We supply machine builders who equip battery works. They need a self-driving carrier that goes under a loaded rack, lifts it and takes it to the next machine in their line.

1. Volume: 200 a year.
2. Load: 1,000 kg, its centre up to 500 mm above the rack's underside and up to 50 mm off its middle each way.
3. Racks: 1,500 mm square, underside 640 mm above the floor, legs 1,400 mm clear both ways, a code plate under the middle. Lift within 10 s, and keep the feet at least 15 mm off the floor in travel.
4. The carrier must turn on the spot between the legs while the lifted rack keeps its heading. A quarter turn takes at most 5 s.
5. Travel: at least 0.9 m/s laden, on concrete with 5 mm sills and dips of up to 10 mm under any one wheel.
6. Energy: eight hours' work on 48 V. It recharges within 2 hours, unattended, on our floor plates. These stand 18 mm high, with poles 80 mm apart and a pilot between them. One person must be able to change the battery without hoisting the carrier.
7. Safety: detect people in either direction of travel to ISO 3691-4, including someone lying on the floor, and stop for them.
8. Dry indoor halls. Dirt that falls from the racks must not reach the lifting works.
9. Mass: at most 400 kg empty, for our customers' 500 kg hoists.
10. Builders must be able to locate and bolt their own fixtures on the carrying face.
11. The maker is a sheet-metal, welding and machining shop. It has no press dies and no injection moulds over 250 mm across. Two fitters do the final assembly with hand tools and a hoist.

The designer's answer:

**What the rack and the floor ask**

The rack's underside is at 640 mm, so the lowered deck has to pass under that and the raised deck has to go well above it. I set the deck's top at 613 mm lowered and 673 mm raised, a stroke of 60 mm. That gives 27 mm to drive in and lifts the feet by 33 mm. The legs leave 1,400 mm, and the carrier must turn between them. With a bumper standing out 22 mm, a body of 800 x 1,046 mm with 70 mm corners sweeps a circle of 1,251 mm. That leaves 74 mm a side, or 24 mm when the rack is 50 mm off.

I plan with 300 kg of machine, so 1,300 kg or 12.75 kN stands on the floor. The load's centre is 1,173 mm up, and the common centre is about 960 mm up.

**Keeping the drive wheels loaded**

Two driven wheels and four casters make six supports. A rigid frame would leave a drive wheel hanging over a 10 mm dip. Sprung drive wheels are the usual cure, but they fail here. Laden, the two tyres need about 3.7 kN of weight between them to push over a sill, and springs set for that would lift the empty machine, which weighs 2.9 kN, off its casters.

So I let the load itself press the wheels down. Each side has a rocker with a drive wheel at one end and a caster at the other. A cross beam at the far end carries the other two casters. The frame then stands on three pivots, and all six supports stay on the floor. A rocker's pivot is 155 mm from its wheel and 245 mm from its caster. The rockers carry 400/555 = 72% of the weight and the wheels 245/400 = 61% of that, so the tyres have 44%, or 5.6 kN. At friction 0.6 they can push with 3.4 kN, but with less when the beam leads.

A 5 mm sill is hardest on the 80 mm casters. A pair with 3.6 kN on it needs 0.55 x 3.6 = 2.0 kN, or 2.2 with the rolling drag. Each wheel has a 750 W servo motor on a 30:1 planetary reducer, with 65 N m rated and 160 N m peak. On a 100 mm radius, two of them give 1.3 kN steadily and 3.2 kN at peak. Starting at 0.4 m/s² takes 0.5 kN plus about 0.25 kN of rolling drag. Top speed is 100 rpm, or 1.05 m/s.

The lift must start only with the rack within 10 mm of the carrier's axis, so the load can be 60 mm off both ways. A rocker then takes 6.05 kN, and its tyre has 3.7 of its 4.9 kN. The 25 mm pivot pin stands out from the side wall, and the load acts 35 mm from the wall's face: 213 N m, or 139 MPa. I make the pins of 42CrMo4, hardened and ground, in graphite-plugged bronze bushes that need no grease. Rubber rings stop the rocking at 3 degrees. A 10 mm dip uses 1.7 degrees, with the frame's own pitch.

Tipping decides how hard the carrier may brake. With the load 60 mm ahead, the frame tips about the rocker pivots at (155 − 46) / (960 − 180) x 9.81 = 1.37 m/s². I hold stops to 1 m/s² and starts and curves to 0.4.

**Lifting level, with a camera in the middle**

A single central screw is the simplest lift. But the rack's code is read from the middle, and a load 85 mm off the axis would put 0.8 kN m on that column's guides. Four jacks with a motor each would leave the middle free, but they can fall out of step. I use four Tr30x6 screws on a 360 mm circle, all geared to one central ring, so they can't. One 750 W motor drives 40:1 in all and lifts at 7.5 mm/s.

The lift raises 1,000 kg plus about 90 kg of carriage, turntable and deck: 10.7 kN. The screws deliver 2π x 82 N m x 0.33 / 0.006 m = 28 kN, and I rate them at 25. The worst screw has 5.0 kN. Over six turns of bronze nut that is about 3.3 MPa. The thread holds by itself while friction stays above 0.07, and the motor's brake backs it up. Four chromed posts in bronze bushes take the side loads. The lift base and carriage are 15.88 mm S355 plate, laser cut, with their seats bored in one set-up.

**Turning the machine but not the rack**

A deck fixed to the lift would swing the rack with the body. So the deck turns on a slewing bearing with a 225 mm bore, which leaves the upward camera its view. The camera stands still on the carriage, so no slip ring is needed. Turning the rack itself is the hardest case: a full one has about 1,000 x (1.5² + 1.5²) / 12 = 375 kg m². Reaching 30 degrees a second in one second takes 196 N m, and the 400 W motor at 300:1 gives 300.

The deck is 15.88 mm aluminium. In steel it would weigh some 34 kg more. Four M12 threads on a 284 mm square take fixtures, or eyebolts for the hoist, and four 20 mm holes locate.

**Frame, shell and wiring**

The frame is welded from laser-cut plate: S355 for walls, webs and cheeks, S235 for floor and waist plates. Pivot holes are reamed in line after welding. The outer skin has swept facets and round corners, which folded steel would only give with many welds, and large injection moulds are ruled out. At 200 a year, vacuum-formed 4 mm ABS with routed openings suits it. Formed walls vary, so the skirts have 3 mm of play, taken up by foam tape. Steel sleeves carry the screws' clamp past the plastic. The doors are bent aluminium. Only small pockets are moulded.

A cloth bellows closes the lift, and an acrylic pane covers the camera's opening.

The servo drives and contactors stand on one tray and the controllers on the other, each behind a door. Cables to the wheel drives and the carriage run in loops that end in strain-relief grommets. Two laser scanners look out of a slot round the waist. A bumper and a stop button serve each end.

**Building and servicing it**

The frame gets its beam, rockers and casters first. The lift is built on a bench, with its four nuts brought to one height before the ring gear meshes, and goes in by hoist. Its motor follows through the floor. Then come the trays, wiring, skirts, covers and bellows, and the deck last. The 22 kg battery slides out to the right on rails. Its underside is at 56 mm, just over the frame's rim at 54, and the hatch's two screws are reached through the waist plate, with the door off. Screws and gears are greased through holes in the trays, with a door off and the deck raised.

**Against the brief**

- Load: the lift has 25 kN for 10.7, met. Casters come to an estimated 3.5 of 3.9 kN in a 1 m/s² stop, or 3.6 at 340 kg: to be tested, and changed for stronger ones if it is more. If the lift took racks that stand 50 mm off, the frame would tip at (155 − 77) / 780 x 9.81 = 0.98 m/s², just under that stop. So the controller must let it start only within 10 mm each way, and the laden carrier must travel only with the rack square to it. The model's control notes still allow 50 mm and leave out heading and sills: they must be changed. The frame then tips at (155 − 46) / 780 x 9.81 = 1.37 m/s², but lining up again takes time. If the power fails, the wheels' spring brakes, helped by the reducers' friction, stop it at (2 x 2.4 N m x 30 / 0.9 / 0.1 m + 250 N) / 1,300 kg = 1.4 m/s², which is more: the frame can tip. It needs weaker brakes before release, and that stop is to be tested with the load at its worst place.
- Lift: 60 / 7.5 = 8 s of the 10, met. Feet 33 mm up on a flat floor. A 10 mm dip under one drive wheel lowers the worst corner by about 14 mm, which leaves 19 for the 15 asked. Tyre squash and bending under an off-centre load come off those 4 mm: to be worked out, then tested.
- Turning: 1,251 mm circle in 1,400, met. A quarter turn takes about 4 s of the 5 with its ramps, met.
- Travel: 1.05 m/s for 0.9, met. Dips use 1.7 of 3 degrees, met by calculation. With the rockers leading, a sill takes 2.2 kN, or 2.4 with the load 60 mm towards them, of the 3.2 at peak: to be tested. With the beam leading, the drive shifts weight from the tyres to the casters. If the load is also 60 mm towards the beam, the tyres grip an estimated 2 kN of the 3 that a sill takes. It couldn't start against a sill that way. So the controller must have the sills on its map, and the laden carrier must turn under its rack and take every one rockers first, which costs about 7 s for a half turn.
- Energy: 48 V x 50 Ah = 2,400 Wh, which at an average of 300 W is exactly eight hours, with no reserve. The two low scanners still to be added, at some 4 W each, must fit into that average. An ageing pack falls short, so the average must come down or the pack grow. To be tested. Recharging takes 50/30 = 1.7 h at 30 A, to be tested near full charge.
- Charging plates: the brushes hang 14 mm up and an 18 mm plate lifts them by 4. Their poles are 80 mm apart, with the pilot between. Met.
- Battery change: one person can slide it out with the carrier on its wheels, but 22 kg is too heavy to lift alone from 56 mm up. A trolley of that height must be added.
- People: missed in part. The scan plane is 243 mm up, above the standard's 200 mm lying test piece. Low objects are left to the bumpers and to a depth camera that looks one way only. Before release, each end needs a safety scanner low in its skirt, with its plane under 200 mm even when the carrier pitches. Its room beside the casters and its view past the rack's legs have to be worked out. Standing people are to be tested.
- Dirt: a 2 mm gap round the camera's disc is open from above and needs a seal. Then to be tested.
- Mass: planned at 300 kg, but the pieces add up to nearer 340. Under 400 either way, but the wheel loads then rise by 3%; weigh the first one.
- Fixtures: four M12 threads and four 20 mm locating holes, met.
- Making: no press dies, and the largest moulding is 203 mm across of the 250, met. Whether two fitters can do the final assembly is to be tried on the first one.

The narrowest margin is the load's position. At rest a wheel lifts with the load an estimated 200 mm too far ahead, and in a 1 m/s² stop with 98 mm, so the lift must start only when the camera finds the rack within 10 mm. The model lacks the two low scanners.

design.py (build123d, millimetres) builds the pieces and their assembly, and ends with product, the parts list, where each made piece names the folder of its shop programs. Its other words: bodies: what moves as one, the first standing still; joins: how the copies of a body hold; joints: a tree, each at 0 in the pose drawn; stops: copies that meet at the end of a range; couples: gears, screws, belts and cables; rolls: how it runs on the floor; cables: drawn only; order: each copy with the way it comes from, and how far; show: about six seconds of the product at work; along: threaded on before the wire is fixed; slings: cloth or cord fast to two bodies; carries: the load of its use; yearly: how many are made in a year; spec: the ratings, loads, sizes and flows of such a product; drives: what moves each axis; tools: tool points with their payload. Part 1 of 5:

FILE: design.py
"""Heavy-load lifting AGV: two driven wheels on rockers, a four-screw lift and a turning deck, for 1,000 kg."""

import functools
import math

from build123d import *


# ---------------------------------------------------------------- stock and threads
SKIN_T, THIN_T, SHEET_T, FLOOR_T, WAIST_T = 1.21, 1.9, 2.66, 3.42, 4.76
WEB_T, WALL_T, SEAT_T, PLATE_T, GEAR_T = 6.35, 9.53, 12.7, 15.88, 19.05
BEND_R = 3
PITCH = {3: 0.5, 4: 0.7, 5: 0.8, 6: 1, 8: 1.25, 10: 1.5, 12: 1.75}
CLEAR = {3: 3.4, 4: 4.5, 5: 5.5, 6: 6.6, 8: 9, 10: 11, 12: 13.5}
SINK = 2.24  # countersunk head over thread diameter, ISO 10642
CLINCH = {3: 4.2, 4: 5.4, 5: 6.4}  # holes for self-clinching standoffs and nuts
LEAD_IN = 0.5
TAPPING_D, TAPPING_PILOT, TAPPING_CLEAR = 3.5, 2.8, 3.8

# ---------------------------------------------------------------- body
HALF_W, HALF_L, CORNER_R = 400, 523, 70
NOSE, SWEEP = 95, 8  # half width of each end's flat middle; angle of the facets beside it
FOOT_Z, SHELF_Z, BAND_Z, CREASE_Z, TOP_Z = 25, 230, 280, 365, 545
TOP_HALF_W, TOP_HALF_L, TOP_R = 342, 478, 22
SHELL, EDGE_R = 4, 8  # wall and edge radius of the formed covers
DRAFT = 1  # on skirt and band
SEAM = 1.5
ROUTED_R = 4
NECK_HALF_W, NECK_HALF_L, NECK_CUT, NECK_Z = 310, 425, 63, 222
ARCH_R = 115
BUMPER_OUT, BUMPER_H, BUMPER_END, BUMPER_BEVEL = 22, 27, 130, (13, 30)
RAIL_T, RAIL_H, RAIL_BARB = 4, 16, 0.6  # inside the bumper
COVER_PLAY, FOAM_T, FOAM_W = 3, 4.5, 4.5  # room for the formed wall to vary, and the foam tape that takes it up
# Steel sleeves carry the screws' clamp past the ABS: outside, bore, length, and the hole that they stand in
LIMITERS = {"Skirt sleeve": (8, 5.3, SHELL + COVER_PLAY, 10), "Lid sleeve": (7, 4.3, SHELL - THIN_T, 9), "Cover sleeve": (7, 4.3, SHELL, 7.2)}
INSERT_D, M4_WASHER, M5_WASHER = 5, (9, 4.3, 0.8), (10, 5.3, 1)  # heat-set insert M4 and ISO 7089 washers
LID_HALF_W, LID_HALF_L, LID_R, LID_LAP = 322, 466, 8, 22
LID_SCREWS = [(-311, -15), (-311, -250), (-186, -440), (0, -440), (186, -440), (311, -250), (311, -15)]
DOOR_HALF_L, DOOR_Z = 345, (301, 518)
DOOR_LAP, DOOR_STANDOFF, DOOR_STANDOFF_D = 20, 6, 7.1
DOOR_SCREWS = [(-336, 509), (0, 509), (336, 509), (-336, 392), (336, 392), (-240, 310), (240, 310)]
PULL_W, PULL_H, PULL_Y, PULL_Z, LID_PULL_Y = 40, 85, 225, 440, -362
WINDOW_X, WINDOW_Z, WINDOW_W, WINDOW_H, WINDOW_T, WINDOW_LAP = 208, 455, 117, 168, 3, 12
WINDOW_SCREWS = (52.5, 78)
POCKET_WALL, POCKET_R, AERIAL_DEPTH, AERIAL_PITCH, AERIAL_STUD = 3, 1, 34, 34, 8
BAND_MID = (BAND_Z + CREASE_Z) / 2
EYE_PLATE, EYE_OPENING, EYE_SCREWS, EYE_DEPTH = (130, 76), (97, 36), (45, 31), 24
EYE_CASE, EYE_RIM, EYE_LENSES = (80, 25, 25), 3, [(-28, 0), (17, 0)]
EYE_MOUNT = [(-22.5, 0), (22.5, 0)]
STOP_X, STOP_OPENING, STOP_DEPTH = 203, (68, 64), 28
STOP_GUARD_T, STOP_NECK = 1.5, 14  # the button clamps its guard and the pocket's floor, 4.5 of the 6 that it can
STOP_FLANGE, STOP_GASKET_W, STOP_POCKET_SCREWS = (100, 72), 3, [(-44, 0), (44, 0)]
BUTTON_HOLE = 22.3  # IEC 60947-5-1 mounting hole
LIGHT_H, LIGHT_LEGS = 11, (36, 46)  # straight lengths on the flank and on the end
RATING_PLATE, RATING_Z = (106, 62), 466
BLANK_PLATE, BLANK_OPENING, BLANK_SCREWS, BLANK_Z = (120, 84), (92, 68), (54, 36), 170
SERVICE_PLATE, SERVICE_SCREWS, SERVICE_AT = (158, 75), (73, 31.5), (220, 175)
SERVICE_OPENING = (130, 50)
SOCKET_PLATE, SOCKET_OPENING, SOCKET_SCREWS, SOCKET_AT = (104, 52), (76, 36), (45, 19), (200, 185)
SPEAKER_X, GRILLE, GRILLE_SCREWS, SPEAKER_OPENING = -220, (76, 70), (31, 28), 56
PANEL_OPENING, PANEL_Z, PANEL_DEPTH, LEDGE_T, PANEL_SCREW_PITCH = (430, 122), 453, 30, 12, 150
DISPLAY_X, DISPLAY, DISPLAY_OPENING, DISPLAY_SCREWS = -75, (180, 104), (156, 92), (85, 46)
BUTTONS, KEY_X = [(x, y) for x in (50, 88) for y in (-38, 0, 38)], -188
CORNER_COVER_X, CORNER_COVER_Y, CORNER_COVER_Z = 206, 290, 180
SCANNER_NOTCH_W, SCANNER_NOTCH_Z = 104, 211
SCANNER_R, SCANNER_AHEAD, SCANNER_BACK, SCANNER_Z = 45, 12, -40, (184, 264)  # along the corner's diagonal, from the corner's centre
SCANNER_PANEL, SCANNER_PANEL_Z, SCANNER_LAMPS, SCANNER_LAMP_STEP, SCANNER_LID_SCREWS = (60, 11), 219, 4, 18, (40, 24)  # the step is in degrees
SCANNER_SCREWS, SCANNER_SCREW_Z = (30, 11), 204
WING_SCREWS, HANGER_SCREWS = [(-65, 14), (65, 14)], [(-30, 18), (30, 18)]
HATCH_Z, HATCH_SCREWS, HATCH_LEDGE_W = 50, [(324, 50), (324, 240)], 24
STOP_BRACKET_W, STOP_BRACKET_TOP, STOP_BRACKET_SCREWS = 104, 20, [(-32, 22), (32, 22)]
STOP_NOTCH_W = 34  # round the contact block's collar

# ---------------------------------------------------------------- deck and bellows
DECK_TOP, DECK, DECK_CUT, DECK_OPENING, DECK_CIRCLE = 673, (584, 788), 61, 225, 272
DECK_FIXTURES, DECK_PINS = 142, (203, 330)
STROKE = 60
BELLOWS, FOLD_DEPTH, FOLDS, CLOTH_T, BELLOWS_FLANGE = (456, 610), 15, 4, 1, 16
EYE_DISC_D, EYE_DISC_HOLE, EYE_DISC_SCREWS = 221, 95, [(-66, 0), (66, 0)]
EYE_PANE_CIRCLE = 108
EYE_PANE = (108, 108)

# ---------------------------------------------------------------- frame and running gear
WHEEL_D, HUB_D, WHEEL_W, WHEEL_FACE = 200, 160, 60, 394
AXLE_Z = WHEEL_D / 2
FLOOR_Z, WAIST_Z = FOOT_Z + FLOOR_T, BAND_Z + WAIST_T
SIDE_X, REAR_Y, WALL_LAND = 275, 268, 12  # inner faces of the frame's walls
FRONT_Y = -REAR_Y
BEARER_Y, BEARER_H, BEARER_STRIP = 80, 85, 24  # the middle of each bearer under the lift, and the strip of waist plate on it
RIM_TOP, RIM_END, RIM_SCREW_Z, RIM_SCREW_X, RIM_SCREW_Y = 54, 150, 40, 250, (190, 370)
CASTER_X, CASTER_Y, CASTER_H, CASTER_D, TRAIL = 250, 400, 110, 80, 28
CASTER_PLATE, CASTER_SCREWS, CASTER_WELL = (100, 100), (40, 40), 168
CASTER_SEAT, SEAT_SHORT, SEAT_LAND = (130, 108), 54, 8  # its short end, from the caster's axis, and the land left for a weld
# The rated load is 1,000 kg with its centre 500 above the deck and up to 50 off the axis each way. No wheel then lifts or skids under 1.5 m/s2.
PIVOT_Y, PIVOT_Z, ROCKER_X, INNER_CHEEK_X, INNER_CHEEK_Z = -155, 180, 300, 225, (152, 220)
ROCKER_TOP, ROCKER_BELLY, ROCKER_WINDOW = (184, 218, 145), RIM_TOP + 3, ((-135, 106), 60)  # its top edge at wheel, pivot and nose; it goes in over the rim
BEAM_Y, BEAM_Z, BEAM_PLATE_Y = 365, 160, 385  # the middles of its boss and of its plate
PIVOT_D, BOSS_D, BOSS_L, END_PLAY = 25, 50, 72, 0.5
BUSH_D, BUSH_L, BUSH_FLANGE, BUSH_FLANGE_D = 32, 30, 4, 38  # ISO 4379 bushes for pivots and guides
KEEPER_SCREWS, KEEPER_FLAT = [(-20, 20), (20, 20)], 8
ROCK, STOP_RING_T = 3, 16
STOP_ARM, STOP_SLANT, STOP_PIN_D, STOP_RING_D = 110, 45, 24, 58  # on a rocker, ahead of its pivot and below it
BEAM_STOP_ARM, BEAM_STOP_PIN_D, BEAM_STOP_RING_D = 95, 16, 42
CHEEK_HALF_W, CHEEK_Z, WEB_Z, WEB_LEG_Y = 120, 134, 206, 309
DRIVE_PILOT, DRIVE_CIRCLE, HUB_CIRCLE, HUB_PILOT, CAP_CIRCLE = 100, 127, 63, 40, 146
HUB_WEB = (28, 40)  # from the wheel's inner face
GUARD_X, GUARD_FOOT, GUARD_SCREWS_X, GUARD_SCREW_OUT = (332, 392), 21, (346, 378), 13
BATTERY_Y, BATTERY_Z, BATTERY = 190, 56, (580, 140, 146)
BATTERY_SCREWS = [(x, 83) for x in (-36, 0, 36)]
BATTERY_PLAY, BATTERY_NOSE, BATTERY_RAIL = 2, 4, (25, 18)  # across and above the pack; its lead-in; a rail's sole and guide
HAT_H, HAT_HALF_L, HAT_W, HAT_SCREW_Y, CAMERA_EARS = 120, 72, 90, 90, [(0, -50), (0, 50)]
CONTACT_Y, CONTACT_WINDOW, CONTACT_SCREWS = -340, (130, 70), (75, 25)
BRUSH_Z, BRUSH_STROKE, BRUSH_L, BRUSH_RAMP = 14, 8, 52, (16, 8)  # a dock plate 18 high passes under the bumper and lifts the brushes by 4

# ---------------------------------------------------------------- lift and turntable
LIFT_MODULE, RING_TEETH, SCREW_TEETH, LIFT_PINION_TEETH = 2.5, 100, 44, 22
TURN_MODULE, SLEW_TEETH, TURN_PINION_TEETH, BACKLASH = 3, 120, 20, 0.15
SCREW_R = LIFT_MODULE * (RING_TEETH + SCREW_TEETH) / 2
LIFT_MOTOR_Y = -LIFT_MODULE * (RING_TEETH + LIFT_PINION_TEETH) / 2
TURN_MOTOR_Y = TURN_MODULE * (SLEW_TEETH + TURN_PINION_TEETH) / 2
BASE, BASE_SCREWS = (456, 580), [(x, y) for x in (-214, 214) for y in (-245, -115, 115, 245)]
BASE_Z = WAIST_Z + PLATE_T
GEAR_Z = 20  # above the lift base
SCREW_D, LEAD, THREAD_DEPTH, THREAD_PLAY = 30, 6, 3.5, 0.15  # Tr30x6 to ISO 2904
JOURNAL_D, JOURNAL_LEAD_IN, BEARING_D, BEARING_W = 25, 0.5, 52, 20.6  # 3205-2RS bearing
LOCKNUT_PITCH, LOCKNUT_D, LOCKNUT_FACE_D, LOCKNUT_W, LOCKNUT_SLOT = 1.5, 38, 32, 8, (5, 2)  # self-locking locknut M25x1.5 with the face and slots of DIN 981 KM5
BEARING_SHOULDER_D, GEAR_WASHER, GEAR_HUB_D = 46, (35, 2), 42  # the washer is DIN 988
HOUSING_D, HOUSING_FLANGE, HOUSING_CIRCLE, HOUSING_TOP = 64, 90, 77, 8
COLLAR_D, THREAD_FROM, THREAD_TO = 36, 100, 214  # above the lift base
THREAD_CHAMFER = THREAD_DEPTH + 0.25  # at the screw's relief and the nut's mouths: past the root, so that no turn ends in a feather
NUT_D, NUT_L, NUT_FLANGE, SLEEVE_D, SLEEVE_L, SLEEVE_CIRCLE, SLEEVE_SPIGOT, SPIGOT_H = 42, 45, 12, 68, 104, 55, 44, 4
NIPPLE_ANGLE, NIPPLE_THREAD, GREASE_WAY_D, GREASE_GUN_D = 315, 5.5, 2, 22  # DIN 71412 nipple M6 in each nut
STUB_D, STUB_BEARING_D, STUB_BEARING_W, STUB_CIRCLE, STUB_PILOT, RETAINER_CIRCLE = 50, 80, 16, 74, 45, 96  # 6010 bearing
POST_AT, POST_D, POST_TOP_D, GUIDE_D, GUIDE_H, GUIDE_CIRCLE, BUFFER_T, BUFFER_D = (160, 240), 25, 38, 48, 90, 62, 8, 44
GUIDE_FLANGE, GUIDE_SPIGOT, POST_PLAY, LAND = (76, 8), 5, 0.15, 0.5  # a post can lean 5 mm/m in its short bush; lands are milled this deep
BUFFER_BORE = POST_D + 1
REDUCER, REDUCER_FLANGE, REDUCER_PILOT, REDUCER_CIRCLE = 90, 10, 80, 100  # the usual output flange of a size 90 planetary reducer
SHAFT_D, SHAFT_ENDS, SHAFT_KEY = 20, (4, 40), (8, 28)  # its shaft, from the flange; where its key begins
KEYS = {20: (6, 6, 3.5), 25: (8, 7, 4)}  # DIN 6885: width, height and depth in the shaft
CARRIAGE = (400, 560)
SLEW_H, SLEW_STEP, SLEW_FACE, SLEW_RACE, SLEW_INNER_CIRCLE, SLEW_OUTER_CIRCLE = 45, 5, 30, 290, 255, 322
DOWEL_D, DOWEL_L, DOWEL_FIT, DOWEL_SLOT = 8, 24, 8.02, 2  # ISO 2338 m6, pressed into the slewing ring; their hole and slot in the carriage, and the slot's travel
ADAPTER_D, ADAPTER_T = 348, 15
DECK_Z = DECK_TOP - PLATE_T
CARRIAGE_Z = DECK_Z - ADAPTER_T - SLEW_H  # its top, raised
DUST_SPACER, DISC_SPACER, DUST_SCREWS = 45, 65, (184, 264)
CAMERA_SPACER, CAMERA_WELL = 60, 78  # the upward lens is 100 under the deck's top
HOME_AT = (-90, -212)
LIMIT_Y, LIMIT_Z, LIMIT_SET, LIMIT_CABLE_Z, FLAG_Y = -258, 110, 4, 60, -236
CAMERA_GRIP = (42, 100)  # on the limit bracket

# ---------------------------------------------------------------- electrics
TRAY_X, TRAY_HALF_L, TRAY_TOP, TRAY_FEET = 236, 330, 525, (-300, 0, 300)
SIDE_FRAME_SCREWS = [(376, y) for y in (-280, 0, 280)]
TOP_FRAME_SCREWS = [(318, y) for y in (-320, 320)]
BOARD, BOARD_T, BOARD_R, BOARD_SCREWS, STANDOFF_L, BOARD_AT = (150, 90), 1.6, 2, (70, 40), 14, (-235, 440)
SOCKET_D, POWER_SOCKET_D, SOCKET_H, SOCKET_DEPTH, SOCKET_PITCH, HARNESS_X = 14, 20, 8, 5, (30, 25), 300
# Bought units: width, height, depth, what carries them (0 right tray, 1 left tray, 2 waist plate), places on it, rows of power (P) and signal (s) sockets
UNITS = {
    "Servo drive": (84, 120, 40, 0, [(y, 425) for y in (-185, -70, 70, 185)], "PP sss ss"),
    "Drive fuses": (52, 120, 40, 0, [(0, 425)], "PP PP PP ss"),
    "Main fuse": (90, 30, 24, 0, [(280, 345)], "PsP"),
    "Brake fuse": (46, 20, 24, 0, [(255, 400)], "ss"),
    "Logic fuse": (46, 20, 24, 0, [(305, 400)], "ss"),
    "Contactor": (64, 60, 44, 0, [(280, 470)], "PP ss"),
    "Charge fuse": (64, 24, 20, 0, [(193, 326)], "PP"),
    "Charge contactor": (90, 60, 44, 0, [(-280, 445)], "PPP sss"),
    "Converter": (70, 120, 40, 2, [(0, 0)], "ss s"),
    "Navigation controller": (180, 120, 50, 1, [(235, 425)], "sssss sssss"),
    "Safety controller": (130, 120, 50, 1, [(-45, 425)], "ssss ssss ssss sss"),
    "Brake relay": (180, 24, 40, 1, [(-235, 360)], "ssssss"),
    "Wireless client": (80, 100, 30, 1, [(70, 425)], "ss ss"),
}
CONVERTER_Y = -360
BOARD_SOCKETS = [(x, y) for y in (-30, 30) for x in (-50, -30, -10, 10, 30, 50)][:-1]  # the headers' middles
HEADER_H = 8.5
BUMPER_LEAD_X = -60
# The holes for the split grommets pass a finished lead's plugs: 26 across for power, 16 for signals
POWER_GROMMET, SIGNAL_GROMMET, TRAY_GROMMET, GROMMET_LIP = 32, 20, 32, 1.5
RIM_GROMMET = 12  # a safety edge is sold with a bare tail, which gets its screw-terminal plug once it is through
ANCHOR_W, ANCHOR_HOLES, ANCHOR_SCREWS = 48, (65, 99), [(-14, 16), (14, 16)]  # its grips are about level with the turn motor's sockets at half stroke
ANCHOR_AT = (150, 380)
# In a bearer: power and encoder of one wheel, brake and safety encoder of the other. Each is well to one side of its socket
WHEEL_GRIP_X, WHEEL_GRIP_Z = (-65, 200, -255, -200), 235
# Slots in the waist plate: size and place
CABLE_WAYS = {"Inner trim": ((28, 130), (TRAY_X + 17, 165)), "Outer trim": ((20, 140), (HARNESS_X, BATTERY_Y)), "End trim": ((90, 56), (185, 322))}
DUCT, DUCT_WALL, DUCT_AT = (360, 25, 25), 1.2, (50, 422)  # across the far end, clear of the turn motor's loops
EAR = 7  # from a unit's case to its two screws

SWEEP_SLOPE, DRAFT_SLOPE = math.tan(math.radians(SWEEP)), math.tan(math.radians(DRAFT))
UP = (Align.CENTER, Align.CENTER, Align.MIN)
DOWN = (Align.CENTER, Align.CENTER, Align.MAX)
HALF_TURN, OVER = Rot(0, 0, 180), Rot(180, 0, 0)
ENDS = [Location(), HALF_TURN]


# ================================================================ sketches and patterns
def outline(points):
    """A face through (x, y) corners; a third number rounds that corner."""
    with BuildSketch() as sketch:
        Polygon(*[p[:2] for p in points], align=None)
        for x, y, radius in (p for p in points if len(p) == 3):
            fillet(sketch.vertices().sort_by_distance((x, y, 0))[0], radius)
    face = sketch.sketch.face()
    return face if face.normal_at().Z > 0 else -face


def rounded(width, height, radius):
    return outline([(x, y, radius) for x, y in corners(width / 2, height / 2)])


def section(points):
    """Half the section of a turned piece, from (radius, z) corners."""
    return Plane.XZ * outline(points)


def bent(points, t, radius=BEND_R):
    """The section of a bent sheet: the points run along one face, and the metal lies to their left. A third number is that bend's own radius."""
    at = [Vector(p[:2]) for p in points]
    ways = [(b - a).normalized() for a, b in zip(at, at[1:])]
    lefts = [Vector(-w.Y, w.X) for w in ways]
    one, other = [], []
    for p, inside, a, b in zip(at, [(*p, radius)[2] for p in points], [lefts[0], *lefts], [*lefts, lefts[-1]]):
        q, turn = p + (a + b) * (t / (1 + a.dot(b))), a.cross(b).Z
        radii = [(), ()] if a is b else [(inside + t,), (inside,)][:: 1 if turn > 0 else -1]
        one.append((p.X, p.Y, *radii[0]))
        other.append((q.X, q.Y, *radii[1]))
    return outline(one + other[::-1])


def corners(x, y):
    return [(x, y), (-x, y), (-x, -y), (x, -y)]


def ring(count, diameter, start=0):
    angles = [math.radians(start + 360 * k / count) for k in range(count)]
    return [(diameter / 2 * math.cos(a), diameter / 2 * math.sin(a)) for a in angles]


def on(place, points, z=0, turn=Location()):
    """Places at those points of a face."""
    return [place * Pos(x, y, z) * turn for x, y in points]


def flat_points(places):
    return [(p.position.X, p.position.Y) for p in places]


def holes(points, diameter):
    with Locations(*points):
        Hole(diameter / 2)


def sunk_holes(places, d, depth=20):
    with Locations(*places):
        CounterSinkHole(CLEAR[d] / 2, SINK * d / 2, depth, 90)


def blind_threads(places, d, depth):
    """Tapped to depth; the tap drill goes three pitches further."""
    with Locations(*places):
        Cylinder(d / 2, depth, align=DOWN, mode=Mode.SUBTRACT)
        Cylinder(round(d - PITCH[d] + 0.01, 1) / 2, depth + 3 * PITCH[d], align=DOWN, mode=Mode.SUBTRACT)


def seats(points, diameter, thickness):
    """Bored seats through a plate, with a lead-in at the top."""
    r = diameter / 2
    seat = Solid.revolve(section([(0, 0), (r, 0), (r, thickness - LEAD_IN), (r + LEAD_IN, thickness), (0, thickness)]), 360, Axis.Z)
    with Locations(*points):
        add(seat, mode=Mode.SUBTRACT)


def lead_ins_below(points, diameter, z=0):
    with Locations(*on(Pos(0, 0, z), points)):
        Cone(diameter / 2 + LEAD_IN, diameter / 2, LEAD_IN, align=UP, mode=Mode.SUBTRACT)


def sockets(found):
    """Round sockets, (place, diameter), each with a flat inside that keys its plug."""
    for place, diameter in found:
        with BuildSketch() as recess:
            Circle(diameter / 2 - 1)
            split(bisect_by=Plane.XZ.offset(diameter / 2 - 1.7), keep=Keep.BOTTOM)
        with Locations(place):
            Cylinder(diameter / 2, SOCKET_H, align=UP)
        extrude(place * Pos(0, 0, SOCKET_H) * recess.sketch, -SOCKET_DEPTH, dir=Plane(place).z_dir, mode=Mode.SUBTRACT)


def plate(size, thickness, radius, screws=(), screw_d=0, opening=None):
    """A flat plate with round corners, screw holes and perhaps a window."""
    with BuildPart() as part:
        with BuildSketch():
            RectangleRounded(*size, radius)
            if opening:
                RectangleRounded(*opening, 2, mode=Mode.SUBTRACT)
        extrude(amount=thickness)
        if screws:
            holes(screws, screw_d)
    return part.part


def washer(outside, inside, thickness, screws=(), screw_d=0):
    with BuildPart() as part:
        with BuildSketch():
            Circle(outside / 2)
            Circle(inside / 2, mode=Mode.SUBTRACT)
        extrude(amount=thickness)
        if screws:
            holes(screws, screw_d)
    return part.part


def gear_outline(module, teeth):
    """Involute teeth at 20 degrees, the first on +x."""
    pitch_r, pressure = module * teeth / 2, math.radians(20)
    base_r, root_r, tip_r = pitch_r * math.cos(pressure), pitch_r - 1.25 * module, pitch_r + module
    involute = lambda a: math.tan(a) - a
    half = lambda r: (math.pi * module - BACKLASH) / (4 * pitch_r) + involute(pressure) - involute(math.acos(min(base_r / r, 1)))
    at = lambda r, a: (r * math.cos(a), r * math.sin(a))
    low, step, edges = max(base_r, root_r), 2 * math.pi / teeth, []
    radii = [low + (tip_r - low) * f for f in (0, 0.1, 0.3, 0.6, 1)]
    for k in range(teeth):
        mid = k * step
        for side in (-1, 1):
            edges.append(Edge.make_spline([Vector(at(r, mid + side * half(r))) for r in radii]))
            if low > root_r:
                edges.append(Edge.make_line(at(root_r, mid + side * half(low)), at(low, mid + side * half(low))))
        edges.append(Edge.make_three_point_arc(*[at(tip_r, mid + side * half(tip_r)) for side in (-1, 0, 1)]))
        edges.append(Edge.make_three_point_arc(at(root_r, mid + half(low)), at(root_r, mid + step / 2), at(root_r, mid + step - half(low))))
    return Face(Wire(edges))


def across(x):
    """A plate drawn in (y, z) that begins at x."""
    return Location(Plane.YZ.offset(x))


def along(y):
    """A plate drawn in (x, z) that ends at y."""
    return Location(Plane.XZ.offset(-y))


def outward(side, x, y, z):
    """A place whose z points out of the right (1) or left (-1) flank, with its y up."""
    return Location(Plane((side * x, y, z), x_dir=(0, side, 0), z_dir=(side, 0, 0)))


# ================================================================ the skin
def plan(half_w, half_l, radius, nose=NOSE):
    """The body from above: flat middles, swept facets and round corners."""
    shoulder = half_l - (half_w - nose) * SWEEP_SLOPE
    near = [(-half_w, -shoulder, radius), (-nose, -half_l), (nose, -half_l), (half_w, -shoulder, radius)]
    return outline(near + [(-x, -y, *r) for x, y, *r in near])


def upright_row(z, mid_z, inset=0):
    """(z, half width, half length, corner radius) of a wall that has the body's full size at mid_z."""
    out = (mid_z - z) * DRAFT_SLOPE - inset
    return (z, HALF_W + out, HALF_L + out, CORNER_R + out)


def skirt_row(z, inset=0):
    return upright_row(z, (FOOT_Z + SHELF_Z) / 2, inset)


SKIRT = (skirt_row(FOOT_Z), skirt_row(SHELF_Z))
BAND = (upright_row(BAND_Z, BAND_MID), upright_row(CREASE_Z, BAND_MID))
SHOULDER = (BAND[1], (TOP_Z, TOP_HALF_W, TOP_HALF_L, TOP_R))
FLANK_LEAN, END_LEAN = (math.atan2(SHOULDER[0][k] - SHOULDER[1][k], TOP_Z - CREASE_Z) for k in (1, 2))


def facet(rows, x, z):
    """The place on the near end's outer face at (x, z): its z points out, its y up the face."""
    (z0, _, l0, _), (z1, _, l1, _) = rows
    lean, side = (l0 - l1) / (z1 - z0), math.copysign(SWEEP_SLOPE, x) * (abs(x) > NOSE)
    y = lean * (z - z0) - l0 + max(abs(x) - NOSE, 0) * SWEEP_SLOPE
    return Location(Plane((x, y, z), x_dir=(1, side, 0), z_dir=(side, -1, lean)))


def flank(rows, y, z):
    """The same on the right flank."""
    (z0, w0, _, _), (z1, w1, _, _) = rows
    lean = (w0 - w1) / (z1 - z0)
    return Location(Plane((w0 - lean * (z - z0), y, z), x_dir=(0, 1, 0), z_dir=(1, 0, lean)))


def level(place):
    """That place on a leaning wall, with its z turned level."""
    plane = Plane(place)
    return Location(Plane(plane.origin, plane.x_dir, (plane.z_dir.X, plane.z_dir.Y, 0)))


def row_face(row, wall):
    z, *sizes = row
    return Pos(0, 0, z) * plan(*sizes, NOSE - wall * math.tan(math.radians(SWEEP / 2)))


@functools.cache
def cover_body(wall=0, foot=BAND_Z):
    """The upper body as one solid, or with wall the room inside it."""
    in_w, in_l = (wall * math.tan(math.pi / 4 - lean / 2) for lean in (FLANK_LEAN, END_LEAN))
    crease = upright_row(CREASE_Z - wall * math.tan(END_LEAN / 2), BAND_MID, wall)
    rows = [upright_row(foot, BAND_MID, wall), crease, (TOP_Z - wall, TOP_HALF_W - in_w, TOP_HALF_L - in_l, TOP_R - in_w)]
    with BuildPart() as part:
        skin = loft([row_face(row, wall) for row in rows], ruled=True, mode=Mode.PRIVATE)
        add(Solid(Shell([Face(face.outer_wire()) if face.is_planar else face for face in skin.faces()])))  # its facets are true planes
        fillet(part.faces().sort_by(Axis.Z)[-1].edges(), EDGE_R - wall)
    return part.part


@functools.cache
def skirt_body(wall=0, foot=FOOT_Z):
    with BuildPart() as part:
        extrude(row_face(skirt_row(foot, wall), wall), SHELF_Z - wall - foot, taper=DRAFT)
        fillet(part.faces().sort_by(Axis.Z)[-1].edges(), EDGE_R - wall)
    return part.part


@functools.cache
def half_shell(body):
    """The near half of a formed cover, before it is routed."""
    with BuildPart() as part:
        add(body())
        add(body(SHELL), mode=Mode.SUBTRACT)
        split(bisect_by=Plane.XZ.offset(0.25))
    return part.part


def neck_corners(out=0):
    w, l, cut = NECK_HALF_W + out, NECK_HALF_L + out, NECK_CUT + out * (2 - math.sqrt(2))
    return [(-w, cut - l), (cut - w, -l), (w - cut, -l), (w, cut - l)]


CORNER_Y = (HALF_W - NOSE) * SWEEP_SLOPE - HALF_L + CORNER_R * math.tan(math.radians(45 - SWEEP / 2))
LIGHT_CENTRE = Pos(HALF_W - CORNER_R, CORNER_Y, BAND_MID)
SCANNER_CORNER = Pos(CORNER_R - HALF_W, CORNER_Y) * Rot(0, 0, -45)  # its -y runs out along the diagonal
WINDOWS = [facet(SHOULDER, x, WINDOW_Z) for x in (-WINDOW_X, WINDOW_X)]
EYE, STOP, SPEAKER = (facet(BAND, x, BAND_MID) for x in (0, STOP_X, SPEAKER_X))
PANEL, RATING = (facet(SHOULDER, 0, z) for z in (PANEL_Z, RATING_Z))
BLANK, SERVICE, SOCKET = (facet(SKIRT, *at) for at in ((0, BLANK_Z), SERVICE_AT, SOCKET_AT))
BUMPER_LEAD = level(facet(SKIRT, BUMPER_LEAD_X, RIM_SCREW_Z))
AERIAL_OPENING = (WINDOW_W - 2 * WINDOW_LAP, WINDOW_H - 2 * WINDOW_LAP)
SKIRT_SCREWS = [*[level(facet(SKIRT, x, RIM_SCREW_Z)) for x in (-RIM_SCREW_X, 0, RIM_SCREW_X)],
                *[end * level(flank(SKIRT, side * y, RIM_SCREW_Z)) for end, side in zip(ENDS, (-1, 1)) for y in RIM_SCREW_Y]]
RIM_INSET = SHELL + COVER_PLAY
RIM_SCREWS, RIM_LEAD = [place * Pos(0, 0, -RIM_INSET) for place in SKIRT_SCREWS], BUMPER_LEAD * Pos(0, 0, -RIM_INSET)
STOP_BACK = STOP * Pos(0, 0, -STOP_DEPTH - POCKET_WALL)
STOP_FOOT = Pos(STOP_BACK.position.X, STOP_BACK.position.Y, WAIST_Z) * Rot(0, 0, SWEEP)
DOOR_PLACES = [flank(SHOULDER if z > CREASE_Z else BAND, y, z) for y, z in DOOR_SCREWS]
DOOR_PULLS = [flank(SHOULDER, y, PULL_Z) for y in (-PULL_Y, PULL_Y)]
LID_PULL = Pos(0, LID_PULL_Y, TOP_Z) * Rot(0, 0, 90)
PULL_OPENING = (PULL_W - 6, PULL_H - 6)


def opening(size):
    return rounded(*size, ROUTED_R)


END_FACE, END_REACH = along(-HALF_L - 10), 100  # the router works square to the near end, and this deep


def end_cut(rows, place, size):
    """An opening of that size about a place on the near end, as the router sees it."""
    w, h = (v / 2 + 0.6 for v in size)
    edge = [(-w, ROUTED_R), *([(-NOSE,), (NOSE,)] if w > NOSE else []), (w, ROUTED_R)]
    way, points = Plane(place).z_dir, []
    for (u, *radius), v in [(p, -h) for p in edge] + [(p, h) for p in edge[::-1]]:
        start = (place * Pos(u, v)).position
        wall = Plane(facet(rows, start.X, start.Z) * Pos(0, 0, -SHELL / 2))
        hit = start + way * ((wall.origin - start).dot(wall.z_dir) / way.dot(wall.z_dir))
        points.append((hit.X, hit.Z, *radius))
    return END_FACE, outline(points), END_REACH


def light_cuts():
    """The slot round each near corner, cut half from the flank and half from the end."""
    reach, cuts, sweep = 0.82 * CORNER_R, [], math.radians(SWEEP)
    end_leg = LIGHT_LEGS[1] * math.cos(sweep) - (CORNER_R - SHELL - 1) * math.sin(sweep)
    for side in (-1, 1):
        centre = Pos(side * (HALF_W - CORNER_R), CORNER_Y, BAND_MID)
        for angle, leg, way in ((side * 90, LIGHT_LEGS[0], -side), (0, end_leg, side)):
            with BuildSketch() as slot, Locations((way * (reach - leg) / 2, 0)):
                SlotOverall(reach + leg, LIGHT_H)
            cuts.append((centre * Rot(0, 0, angle) * Rot(90, 0, 0) * Pos(0, 0, CORNER_R), slot.sketch.face(), 0.6 * CORNER_R))
    return cuts


def cover_cuts(near):
    """What is routed out of a half of the upper cover: (place, outline, depth)."""
    low, high = BAND_Z - 20, DOOR_Z[1] + SEAM  # open below, where the frame's sill stands
    door = opening((2 * (DOOR_HALF_L + SEAM), high - low))
    cuts = [end_cut(BAND, STOP, STOP_OPENING)]
    if near:
        cuts += [end_cut(BAND, EYE, [v + 4 for v in EYE_OPENING]), *[end_cut(SHOULDER, place, AERIAL_OPENING) for place in WINDOWS]]
    else:
        cuts += [end_cut(SHOULDER, PANEL, PANEL_OPENING), (END_FACE, Face(Wire.make_circle(SPEAKER_OPENING / 2)).moved(Pos(SPEAKER_X, BAND_MID)), END_REACH)]
    cuts += [(Pos(0, 0, TOP_Z), plan(LID_HALF_W - LID_LAP, LID_HALF_L - LID_LAP - 16, LID_R), 2 * SHELL)]
    return cuts + [(outward(side, HALF_W, 0, (low + high) / 2), door, HALF_W - LID_HALF_W) for side in (1, -1)] + light_cuts()


def lid_seat(inset=0):
    """The rebate in which the top plates lie."""
    return plan(LID_HALF_W + 0.5 - inset, LID_HALF_L + 0.5 - inset, LID_R + 0.5)


def cover_holes(near):
    """Screw holes in a half of the upper cover: (place, diameter)."""
    found = [(place, LIMITERS["Lid sleeve"][3]) for place in on(Pos(0, 0, TOP_Z - THIN_T), LID_SCREWS)]
    if near:
        return found + [(place, TAPPING_CLEAR) for face, at in ((WINDOWS[0], WINDOW_SCREWS), (WINDOWS[1], WINDOW_SCREWS), (EYE, EYE_SCREWS)) for place in on(face, corners(*at))]
    return found + [(place, LIMITERS["Cover sleeve"][3]) for place in on(SPEAKER, corners(*GRILLE_SCREWS))]


def corner_cuts(out):
    """The parting round the scanner's corner, as seen from above, from the end and from the flank."""
    x, y, z = -CORNER_COVER_X + out, -CORNER_COVER_Y + out, CORNER_COVER_Z - out
    far, high, r = 2 * HALF_L, SHELF_Z + 30, ROUTED_R + out
    return [(Pos(0, 0, SHELF_Z), outline([(x, y), (-far, y), (-far, -far), (x, -far)]), SHELF_Z - z - r),
            (END_FACE, outline([(x, z, r), (x, high), (-far, high), (-far, z)]), HALF_L + 10 + CORNER_Y - 0.6 * CORNER_R),
            (outward(-1, HALF_W + 10, 0, 0), outline([(-y, z, r), (far, z), (far, high), (-y, high)]), 10 + 0.43 * CORNER_R)]


def neck_opening():
    near = neck_corners(SEAM)
    return outline([(x, y, 6 + SEAM) for x, y in near + [(-x, -y) for x, y in near]])


def arch_opening():
    """About the wheel's axis."""
    r = ARCH_R + THIN_T + 0.3
    with BuildSketch() as sketch:
        Rectangle(2 * r, AXLE_Z, align=(Align.CENTER, Align.MAX))
        Circle(r)
    return sketch.sketch.face()


def hatch_cuts():
    """The far skirt's flank from the middle seam to the scanner cover's, above the bumper, as seen from above and from the flank."""
    y, z, high = CORNER_COVER_Y + SEAM / 2, HATCH_Z - 1, SHELF_Z + 30
    return [(Pos(0, 0, SHELF_Z), outline([(20 - NECK_HALF_W, 30), (-HALF_W - 30, 30), (-HALF_W - 30, -y - 20), (20 - NECK_HALF_W, -y - 20)]), 2 * EDGE_R),
            (outward(-1, HALF_W, 0, 0), outline([(-30, z), (y, z, ROUTED_R), (y, high), (-30, high)]), 4 * SHELL)]


def skirt_cuts(near):
    cuts = [(Pos(0, 0, SHELF_Z), neck_opening(), 2 * SHELL), *corner_cuts(SEAM / 2), *([] if near else hatch_cuts())]
    cuts += [(outward(side, HALF_W, 0, AXLE_Z), arch_opening(), 3 * SHELL) for side in (1, -1)]
    windows = ((BLANK, BLANK_OPENING), (SERVICE, SERVICE_OPENING)) if near else ((SOCKET, SOCKET_OPENING),)
    return cuts + [end_cut(SKIRT, place, size) for place, size in windows]


def skirt_holes(near):
    faces = ((BLANK, BLANK_SCREWS), (SERVICE, SERVICE_SCREWS)) if near else ((SOCKET, SOCKET_SCREWS),)
    return [(place, INSERT_D) for face, at in faces for place in on(face, corners(*at))] + [(BUMPER_LEAD, 7)] + [(place, LIMITERS["Skirt sleeve"][3]) for place in SKIRT_SCREWS]


def scanner_cuts():
    """The scanner's room in its corner cover: through the shelf, and a notch in the wall."""
    half = SCANNER_NOTCH_W / 2
    notch = outline([(-half, SCANNER_NOTCH_Z, 12), (half, SCANNER_NOTCH_Z, 12), (half, SHELF_Z + 30), (-half, SHELF_Z + 30)])
    return [(Pos(0, 0, SHELF_Z), neck_opening(), 2 * SHELL),
            (SCANNER_CORNER * Pos(0, 0, SHELF_Z), outline(corners(half, 2 * CORNER_R)), 2 * SHELL),
            (SCANNER_CORNER * along(-CORNER_R), notch, CORNER_R)]


def route(cuts, bores=()):
    """Takes routed openings and drilled holes out of the piece that is being built."""
    for place, face, depth in cuts:
        extrude(place * Pos(0, 0, 10) * face, depth + 10, dir=-Plane(place).z_dir, mode=Mode.SUBTRACT)
    for diameter in sorted({d for _, d in bores}):
        with Locations(*[place for place, d in bores if d == diameter]):
            Hole(diameter / 2, 2 * SHELL)


def cover_half(near):
    with BuildPart() as part:
        add(half_shell(cover_body))
        route([(Pos(0, 0, TOP_Z), lid_seat(), THIN_T), *cover_cuts(near)], cover_holes(near))
    return part.part


def make_near_cover():
    return cover_half(True)


def make_far_cover():
    return cover_half(False)


def skirt_half(near):
    with BuildPart() as part:
        add(half_shell(skirt_body))
        route(skirt_cuts(near), skirt_holes(near))
    return part.part


def make_near_skirt():
    return skirt_half(True)


def make_far_skirt():
    return skirt_half(False)


def make_battery_hatch():
    """Flush in the far skirt's right flank. Its foot stands between rim and bumper, and its two screws are in the scanners' slot."""
    with BuildPart() as part:
        shape = bent([(skirt_row(HATCH_Z)[1], HATCH_Z), (SKIRT[1][1], SHELF_Z), (NECK_HALF_W + 3 * SEAM, SHELF_Z)], SHEET_T, EDGE_R - SHEET_T)
        extrude(Plane.XZ.offset(-SEAM / 2) * shape, CORNER_COVER_Y - SEAM, dir=(0, 1, 0))
        route([(outward(1, HALF_W, 0, AXLE_Z), arch_opening(), 3 * SHELL)], [(place, CLEAR[4]) for place in on(Pos(0, 0, SHELF_Z), HATCH_SCREWS)])
    return part.part


def corner_shell():
    gap = SEAM / 2
    with BuildPart() as part:
        add(half_shell(skirt_body))
        with Locations((-CORNER_COVER_X - gap, -CORNER_COVER_Y - gap, CORNER_COVER_Z + gap)):
            Box(HALF_W, HALF_W, HALF_W, align=(Align.MAX, Align.MAX, Align.MIN), mode=Mode.INTERSECT)
    return part.part


def make_scanner_cover():
    with BuildPart() as part:
        add(corner_shell())
        route(scanner_cuts(), [(place, LIMITERS["Cover sleeve"][3]) for place in on(SCANNER_CORNER, WING_SCREWS, SHELF_Z)])
    return part.part


def rail_section():
    """A flat rail round one end of the skirt, with a barb along each edge."""
    with BuildPart() as part:
        for back, height in ((0, RAIL_H), (1.5 - RAIL_T, RAIL_H + 2 * RAIL_BARB)):
            slab = Pos(0, -HALF_L - BUMPER_END, RIM_SCREW_Z) * Box(4 * HALF_W, 2 * HALF_L, height, mode=Mode.PRIVATE)
            add((skirt_body(-RAIL_T) & slab) - skirt_body(back))
    return part.part


RAIL_SCREWS = [place * Pos(0, 0, RAIL_T - 0.2) for place in SKIRT_SCREWS]


def make_bumper_rail():
    with BuildPart() as part:
        add(rail_section())
        sunk_holes(RAIL_SCREWS, 5, 2 * RAIL_T)
        with Locations(*RIM_SCREWS):  # spot faces for the sleeves
            Cylinder(LIMITERS["Skirt sleeve"][3] / 2, RIM_INSET, align=UP, mode=Mode.SUBTRACT)
        with Locations(BUMPER_LEAD):
            Hole(3.5, 2 * RAIL_T)
    return part.part


def make_bumper():
    """A rubber switch strip, clipped over its rail."""
    with BuildPart() as part:
        extrude(Pos(0, 0, FOOT_Z) * plan(*skirt_row(FOOT_Z, 2 - BUMPER_OUT)[1:]), BUMPER_H)
        fillet(part.edges().filter_by(Axis.Z, reverse=True), 11)
        add(skirt_body(), mode=Mode.SUBTRACT)
        split(bisect_by=Plane.XZ.offset(BUMPER_END))
        for side in (1, -1):  # its ends are bevelled at the wheel arches
            x, (deep, long) = HALF_W + BUMPER_OUT, BUMPER_BEVEL
            extrude(outline([(side * (x - deep), -BUMPER_END), (side * x, -BUMPER_END), (side * x, -BUMPER_END - long)]), FOOT_Z + BUMPER_H + 1, mode=Mode.SUBTRACT)
        add(rail_section(), mode=Mode.SUBTRACT)
    return part.part


def flank_line(inset):
    """(x, z) on the right flank's band, crease and shoulder, that far inside the skin: the crease as a point, the others as functions of z."""
    band = lambda z: (upright_row(z, BAND_MID, inset)[1], z)
    shoulder = lambda z: (BAND[1][1] - (z - CREASE_Z) * math.tan(FLANK_LEAN) - inset / math.cos(FLANK_LEAN), z)
    return band, band(CREASE_Z - inset * math.tan((FLANK_LEAN + math.radians(DRAFT)) / 2)), shoulder


def make_door():
    band, crease, shoulder = flank_line(SHELL - FLOOR_T)
    with BuildPart() as part:
        extrude(Plane.XZ * bent([band(DOOR_Z[0]), crease, shoulder(DOOR_Z[1])], FLOOR_T, 2 * BEND_R), DOOR_HALF_L, both=True)
        fillet([e for e in part.edges() if abs(e.length - FLOOR_T) < 0.01 and e.geom_type == GeomType.LINE and abs(e.center().Z - CREASE_Z) > 20], ROUTED_R)
        route([(place, rounded(*PULL_OPENING, 2), 2 * SHELL) for place in DOOR_PULLS], [(place, CLEAR[4]) for place in DOOR_PLACES])
    return part.part


def bellows_screws(out):
    """Round the bellows, that far outside its folds."""
    x, y = BELLOWS[0] / 2 + out, BELLOWS[1] / 2 + out
    return corners(x, y - 40) + corners(x, 60) + corners(110, y)


FOOT_SCREWS, HEAD_SCREWS = bellows_screws(BELLOWS_FLANGE / 2 + 0.5), bellows_screws(-FOLD_DEPTH - BELLOWS_FLANGE / 2 - 1)
NEAR_FOOT_SCREWS = [p for p in FOOT_SCREWS if p[1] < 0]


def make_top_plate():
    with BuildPart() as part:
        with BuildSketch():
            add(plan(LID_HALF_W, LID_HALF_L, LID_R))
            RectangleRounded(CARRIAGE[0] + 16, CARRIAGE[1] + 16, 8, mode=Mode.SUBTRACT)
            with Locations((0, LID_PULL_Y)):
                RectangleRounded(*PULL_OPENING[::-1], 2, mode=Mode.SUBTRACT)
            split(bisect_by=Plane.XZ.offset(0.5))
        extrude(amount=THIN_T)
        holes(LID_SCREWS, CLEAR[4])
        holes(NEAR_FOOT_SCREWS, CLINCH[4])
    return part.part


def make_pull(panel_t):
    """A snap-in flush pull; its barbs catch behind the panel."""
    w, h = (v - 0.3 for v in PULL_OPENING)
    with BuildPart() as part:
        extrude(rounded(PULL_W, PULL_H, 3), 1.2)
        extrude(rounded(w, h, 2), -14)
        for side in (1, -1):
            barb = [(side * (w / 2 - 1), -panel_t - 0.05), (side * (w / 2 + 0.7), -panel_t - 0.05), (side * (w / 2 - 1), -panel_t - 8)]
            extrude(Plane.XZ * outline(barb), 8, both=True)
        extrude(Pos(0, 0, 1.2) * rounded(w - 3, h - 3, 2), -13.7, mode=Mode.SUBTRACT)
    return part.part


def make_window():
    return plate((WINDOW_W, WINDOW_H), WINDOW_T, 3, corners(*WINDOW_SCREWS), TAPPING_CLEAR + 0.4)


def drafted(size, depth, wall, mode=Mode.ADD):
    rows = [(0, wall), (-depth, wall - depth * DRAFT_SLOPE)]
    loft([Pos(0, 0, z) * rounded(size[0] + 2 * out, size[1] + 2 * out, ROUTED_R + out) for z, out in rows], ruled=True, mode=mode)


def pocket(size, depth, flange, screws=()):
    """A cup behind an opening of the cover, with a flange and bosses for tapping screws; z = 0 is the cover's inside."""
    with BuildPart() as part:
        extrude(rounded(*flange, 4), -POCKET_WALL)
        drafted(size, depth + POCKET_WALL, POCKET_WALL)
        fillet(part.edges().group_by(Axis.Z)[0], POCKET_WALL + POCKET_R)
        fillet(part.faces().filter_by(Plane.XY).sort_by(Axis.Z)[1].inner_wires()[0].edges(), 0.8 * POCKET_R)
        if screws:
            with Locations(*screws):
                Cone(3.7, 4, 17, align=DOWN)
                Cone(TAPPING_PILOT / 2 - 0.13, TAPPING_PILOT / 2, 14, align=DOWN, mode=Mode.SUBTRACT)
        drafted(size, depth, 0, Mode.SUBTRACT)
        fillet(part.faces().filter_by(Plane.XY).sort_by(Axis.Z)[1].edges(), POCKET_R)
    return part.part


AERIALS = [Pos(x, (AERIAL_DEPTH * DRAFT_SLOPE - AERIAL_OPENING[1]) / 2, -AERIAL_DEPTH / 2) * Rot(DRAFT - 90, 0, 0) for x in (-AERIAL_PITCH / 2, AERIAL_PITCH / 2)]


def aerial_moulding():
    return pocket(AERIAL_OPENING, AERIAL_DEPTH, (WINDOW_W, WINDOW_H - 2), corners(*WINDOW_SCREWS))


def make_aerial_pocket():
    with BuildPart() as part:
        add(aerial_moulding())
        with Locations(*AERIALS):
            Hole(CLEAR[6] / 2, 2 * POCKET_WALL)
    return part.part


def make_aerial():
    with BuildPart() as part:
        revolve(section([(0, -AERIAL_STUD), (3, -AERIAL_STUD), (3, 0), (6.5, 0), (6.5, 100, 2), (5, 106), (5, 118, 4), (0, 118)]))
    return part.part


def make_camera_pocket():
    with BuildPart() as part:
        add(pocket([v + 4 for v in EYE_OPENING], EYE_DEPTH, (EYE_PLATE[0] - 10, EYE_PLATE[1] - 4), corners(*EYE_SCREWS)))
        holes(EYE_MOUNT, CLEAR[3])
        holes([(0, 0)], 14)  # for the plug
    return part.part


def make_depth_camera():
    width, height, depth = EYE_CASE
    with BuildPart() as part:
        with BuildSketch():
            SlotOverall(width, height)
        extrude(amount=depth)
        fillet(part.edges().group_by(Axis.Z)[-1], 2)
        with BuildSketch(Plane.XY.offset(depth)):  # its face is sunk inside a rim, and leaves a ring round each lens
            SlotOverall(width - 2 * EYE_RIM, height - 2 * EYE_RIM)
            with Locations(*EYE_LENSES):
                Circle(6, mode=Mode.SUBTRACT)
        extrude(amount=-1, mode=Mode.SUBTRACT)
        with Locations(*on(Pos(0, 0, depth), EYE_LENSES)):
            Hole(4, 2)
        with Locations(*EYE_MOUNT):
            Hole(1.5, 6)
        Cylinder(5, 10, align=DOWN)
    return part.part


def make_camera_plate():
    return plate(EYE_PLATE, SKIN_T, 2, corners(*EYE_SCREWS), TAPPING_CLEAR, EYE_OPENING)


def make_stop_pocket():
    """Stands on its bracket, clear of the cover; its two bosses take tapping screws from behind."""
    depth = STOP_DEPTH - RIM_INSET
    with BuildPart() as part:
        add(pocket(STOP_OPENING, depth, STOP_FLANGE))
        with Locations(*STOP_POCKET_SCREWS):
            Cone(3.7, 4.15, depth + POCKET_WALL, align=DOWN)
            Cone(1.8, 2, 9, align=DOWN, mode=Mode.SUBTRACT)
        with Locations(*on(Pos(0, 0, -depth - POCKET_WALL), STOP_POCKET_SCREWS)):
            Cone(TAPPING_PILOT / 2, TAPPING_PILOT / 2 - 0.13, 13, align=UP, mode=Mode.SUBTRACT)
        holes([(0, 0)], BUTTON_HOLE)
    return part.part


def make_stop_gasket():
    """Foam on the pocket's flange, which the cover squeezes by a third."""
    inside = [v + 2 for v in STOP_OPENING]
    return plate([v + 2 * STOP_GASKET_W for v in inside], COVER_PLAY, 4, opening=inside)

def make_stop_bracket():
    """Backs the pocket's floor, so that a blow on the button goes into the waist plate. Its slots centre the pocket behind the cover's opening."""
    height, slope = STOP_BACK.position.Z - WAIST_Z, DRAFT_SLOPE * math.cos(math.radians(SWEEP))
    face = STOP_FOOT.inverse() * STOP_BACK
    with BuildPart() as part:
        extrude(Plane.YZ * bent([(STOP_BRACKET_TOP * slope, height + STOP_BRACKET_TOP), (-height * slope, 0), (STOP_BRACKET_SCREWS[0][1] + 22, 0)], FLOOR_T, 4), STOP_BRACKET_W / 2, both=True)
        with BuildSketch(face):
            with Locations((0, STOP_BRACKET_TOP)):
                SlotCenterToCenter(2 * STOP_BRACKET_TOP, STOP_NOTCH_W, rotation=90)
            with Locations(*STOP_POCKET_SCREWS):
                Circle(TAPPING_CLEAR / 2)
        extrude(amount=2 * FLOOR_T, both=True, mode=Mode.SUBTRACT)
        with BuildSketch(), Locations(*STOP_BRACKET_SCREWS):
            SlotCenterToCenter(2 * COVER_PLAY, CLEAR[5])
        extrude(amount=FLOOR_T, mode=Mode.SUBTRACT)
    return part.part


def make_stop_guard():
    with BuildPart() as part:
        Cylinder(30, 28, align=UP)
        with Locations((0, 0, STOP_GUARD_T)):
            Cylinder(27, 28, align=UP, mode=Mode.SUBTRACT)
        with Locations((0, -8, STOP_GUARD_T)):
            Box(70, 30, 30, align=(Align.CENTER, Align.MAX, Align.MIN), mode=Mode.SUBTRACT)
        holes([(0, 0)], BUTTON_HOLE)
    return part.part


def make_stop_button():
    with BuildPart() as part:
        revolve(section([(0, -STOP_NECK), (11, -STOP_NECK), (11, 0), (14.5, 0), (14.5, 10), (12, 10), (12, 18), (20, 18), (20, 28, 4), (0, 30)]))
    return part.part


def make_contact_block():
    with BuildPart() as part:
        Cylinder(15, 8, align=DOWN)
        with Locations((0, 0, -8)):
            Box(30, 40, 34, align=DOWN)
        Hole(11, 16)
    return part.part


def corner_strip(outside, thickness, height, short):
    """A round-ended strip bent round a corner, about the corner's centre."""
    with BuildPart() as part:
        revolve(section([(outside - thickness, -height / 2), (outside, -height / 2), (outside, height / 2), (outside - thickness, height / 2)]), -Axis.Z, 90 - SWEEP)
        for angle, leg, way in ((90, LIGHT_LEGS[0], 1), (SWEEP, LIGHT_LEGS[1], -1)):
            with BuildSketch(Rot(0, 0, angle) * Rot(90, 0, 0) * Pos(0, 0, outside)):
                SlotOverall(2 * (leg - short), height)
                split(bisect_by=Plane.YZ, keep=Keep.TOP if way > 0 else Keep.BOTTOM)
            extrude(amount=-thickness)
    return part.part


def make_light_lens():
    return corner_strip(CORNER_R + 0.5, SHELL + 1, LIGHT_H - 0.4, 0.3)


def make_led_strip():
    return corner_strip(CORNER_R - SHELL - 0.5, 2, LIGHT_H - 1, 3)


def make_rating_plate():
    return plate(RATING_PLATE, SKIN_T, 5)


def make_blanking_plate():
    return plate(BLANK_PLATE, SKIN_T, 3, corners(*BLANK_SCREWS), CLEAR[4])


def make_service_plate():
    return plate(SERVICE_PLATE, SKIN_T, 3, corners(*SERVICE_SCREWS), CLEAR[4])


INLET_DEPTH, INLET_MOUTH = 45, (40, 18, 24)
INLET_PINS = [(-12, 6, 18), (0, 3, 12), (12, 6, 18)]  # place, diameter and length: the pilot between the poles makes last and breaks first
INLET_SOCKETS = [(Pos(x, 0, -INLET_DEPTH) * OVER, d) for x, d in ((0, POWER_SOCKET_D), (-25, SOCKET_D))]  # poles and pilot


def make_charge_socket():
    with BuildPart() as part:
        add(plate(SOCKET_PLATE, 3, 4, corners(*SOCKET_SCREWS), CLEAR[4]))
        extrude(opening([v - 2 for v in SOCKET_OPENING]), -INLET_DEPTH)
        with Locations((0, 0, 3)):
            Box(*INLET_MOUTH, align=DOWN, mode=Mode.SUBTRACT)
        for x, diameter, length in INLET_PINS:
            with Locations((x, 0, 3 - INLET_MOUTH[2])):
                Cylinder(diameter / 2, length, align=UP)
        sockets(INLET_SOCKETS)
    return part.part


def make_grille():
    with BuildPart() as part:
        add(plate(GRILLE, SKIN_T, 2, corners(*GRILLE_SCREWS), CLEAR[4]))
        with HexLocations(3, 9, 8):
            Hole(1.5)
    return part.part


def make_speaker():
    with BuildPart() as part:
        extrude(rounded(GRILLE[0] - 4, GRILLE[1] - 4, 4), -6)
        revolve(section([(0, -10), (26, 0), (29, 0), (29, -8), (18, -20), (18, -32), (0, -32)]))
        Cone(10, 25, 6, align=DOWN, mode=Mode.SUBTRACT)
        holes(corners(*GRILLE_SCREWS), 4)
    return part.part


PANEL_SCREWS = [(x, y) for y in ((PANEL_OPENING[1] + LEDGE_T) / 2, -(PANEL_OPENING[1] + LEDGE_T) / 2) for x in (-PANEL_SCREW_PITCH, 0, PANEL_SCREW_PITCH)]


def make_panel_ledge():
    """A block bonded inside the cover, cut to its facets."""
    half, slope = PANEL_OPENING[0] / 2 + 10, SWEEP_SLOPE * math.cos(END_LEAN)
    nose, high = NOSE - SHELL * slope / 2, PANEL_DEPTH - SHELL
    with BuildPart() as part:
        low = high - (half - nose) * slope
        extrude(outline([(-half, 0), (half, 0), (half, low), (nose, high), (-nose, high), (-half, low)]), LEDGE_T)
        with Locations(*[Pos(x, 0, LEDGE_T / 2) * Rot(90, 0, 0) for x, _ in PANEL_SCREWS[:3]]):
            Hole(TAPPING_PILOT / 2, 13)
    return part.part


def make_operator_panel():
    with BuildPart() as part:
        with BuildSketch():
            RectangleRounded(PANEL_OPENING[0] + 40, PANEL_OPENING[1] + 2 * LEDGE_T, 4)
            with Locations((DISPLAY_X, 0)):
                RectangleRounded(*DISPLAY_OPENING, 2, mode=Mode.SUBTRACT)
        extrude(amount=SHEET_T)
        holes([*BUTTONS, (KEY_X, 0)], BUTTON_HOLE)
        holes(PANEL_SCREWS, TAPPING_CLEAR)
        holes([(DISPLAY_X + x, y) for x, y in corners(*DISPLAY_SCREWS)], CLINCH[4])
    return part.part


DISPLAY_SOCKETS = [(Pos(x, y, -30) * OVER, SOCKET_D) for x in (60, 30, -60) for y in (0, 30)]


def make_display():
    with BuildPart() as part:
        add(plate(DISPLAY, 4, 4, corners(*DISPLAY_SCREWS), CLEAR[4]))
        extrude(rounded(DISPLAY_OPENING[0] - 1, DISPLAY_OPENING[1] - 1, 3), -30)
        extrude(Pos(0, 0, 4) * rounded(154, 86, 1), -1, mode=Mode.SUBTRACT)
        sockets(DISPLAY_SOCKETS)
    return part.part


def make_button():
    with BuildPart() as part:
        revolve(section([(0, -32), (9, -32), (9, -20), (11, -20), (11, 0), (13, 0), (12, 3), (9, 3), (9, 2), (8.5, 2), (8.5, 3.5), (0, 3.5)]))
    return part.part


ISOLATOR_BACK = -SHEET_T - 30
ISOLATOR_SOCKETS = [(Pos(12, y, ISOLATOR_BACK) * OVER, POWER_SOCKET_D) for y in (-18, 18)]  # in and out


def make_isolator():
    """Its threaded neck and its key come through the panel from behind."""
    with BuildPart() as part:
        extrude(Pos(0, 0, ISOLATOR_BACK) * rounded(50, 62, 6), -SHEET_T - ISOLATOR_BACK)
        revolve(section([(0, -SHEET_T), (11, -SHEET_T), (11, 5), (9, 6), (0, 6)]))
        Box(2.5, 16, 20, align=UP)
        sockets(ISOLATOR_SOCKETS)
    return part.part
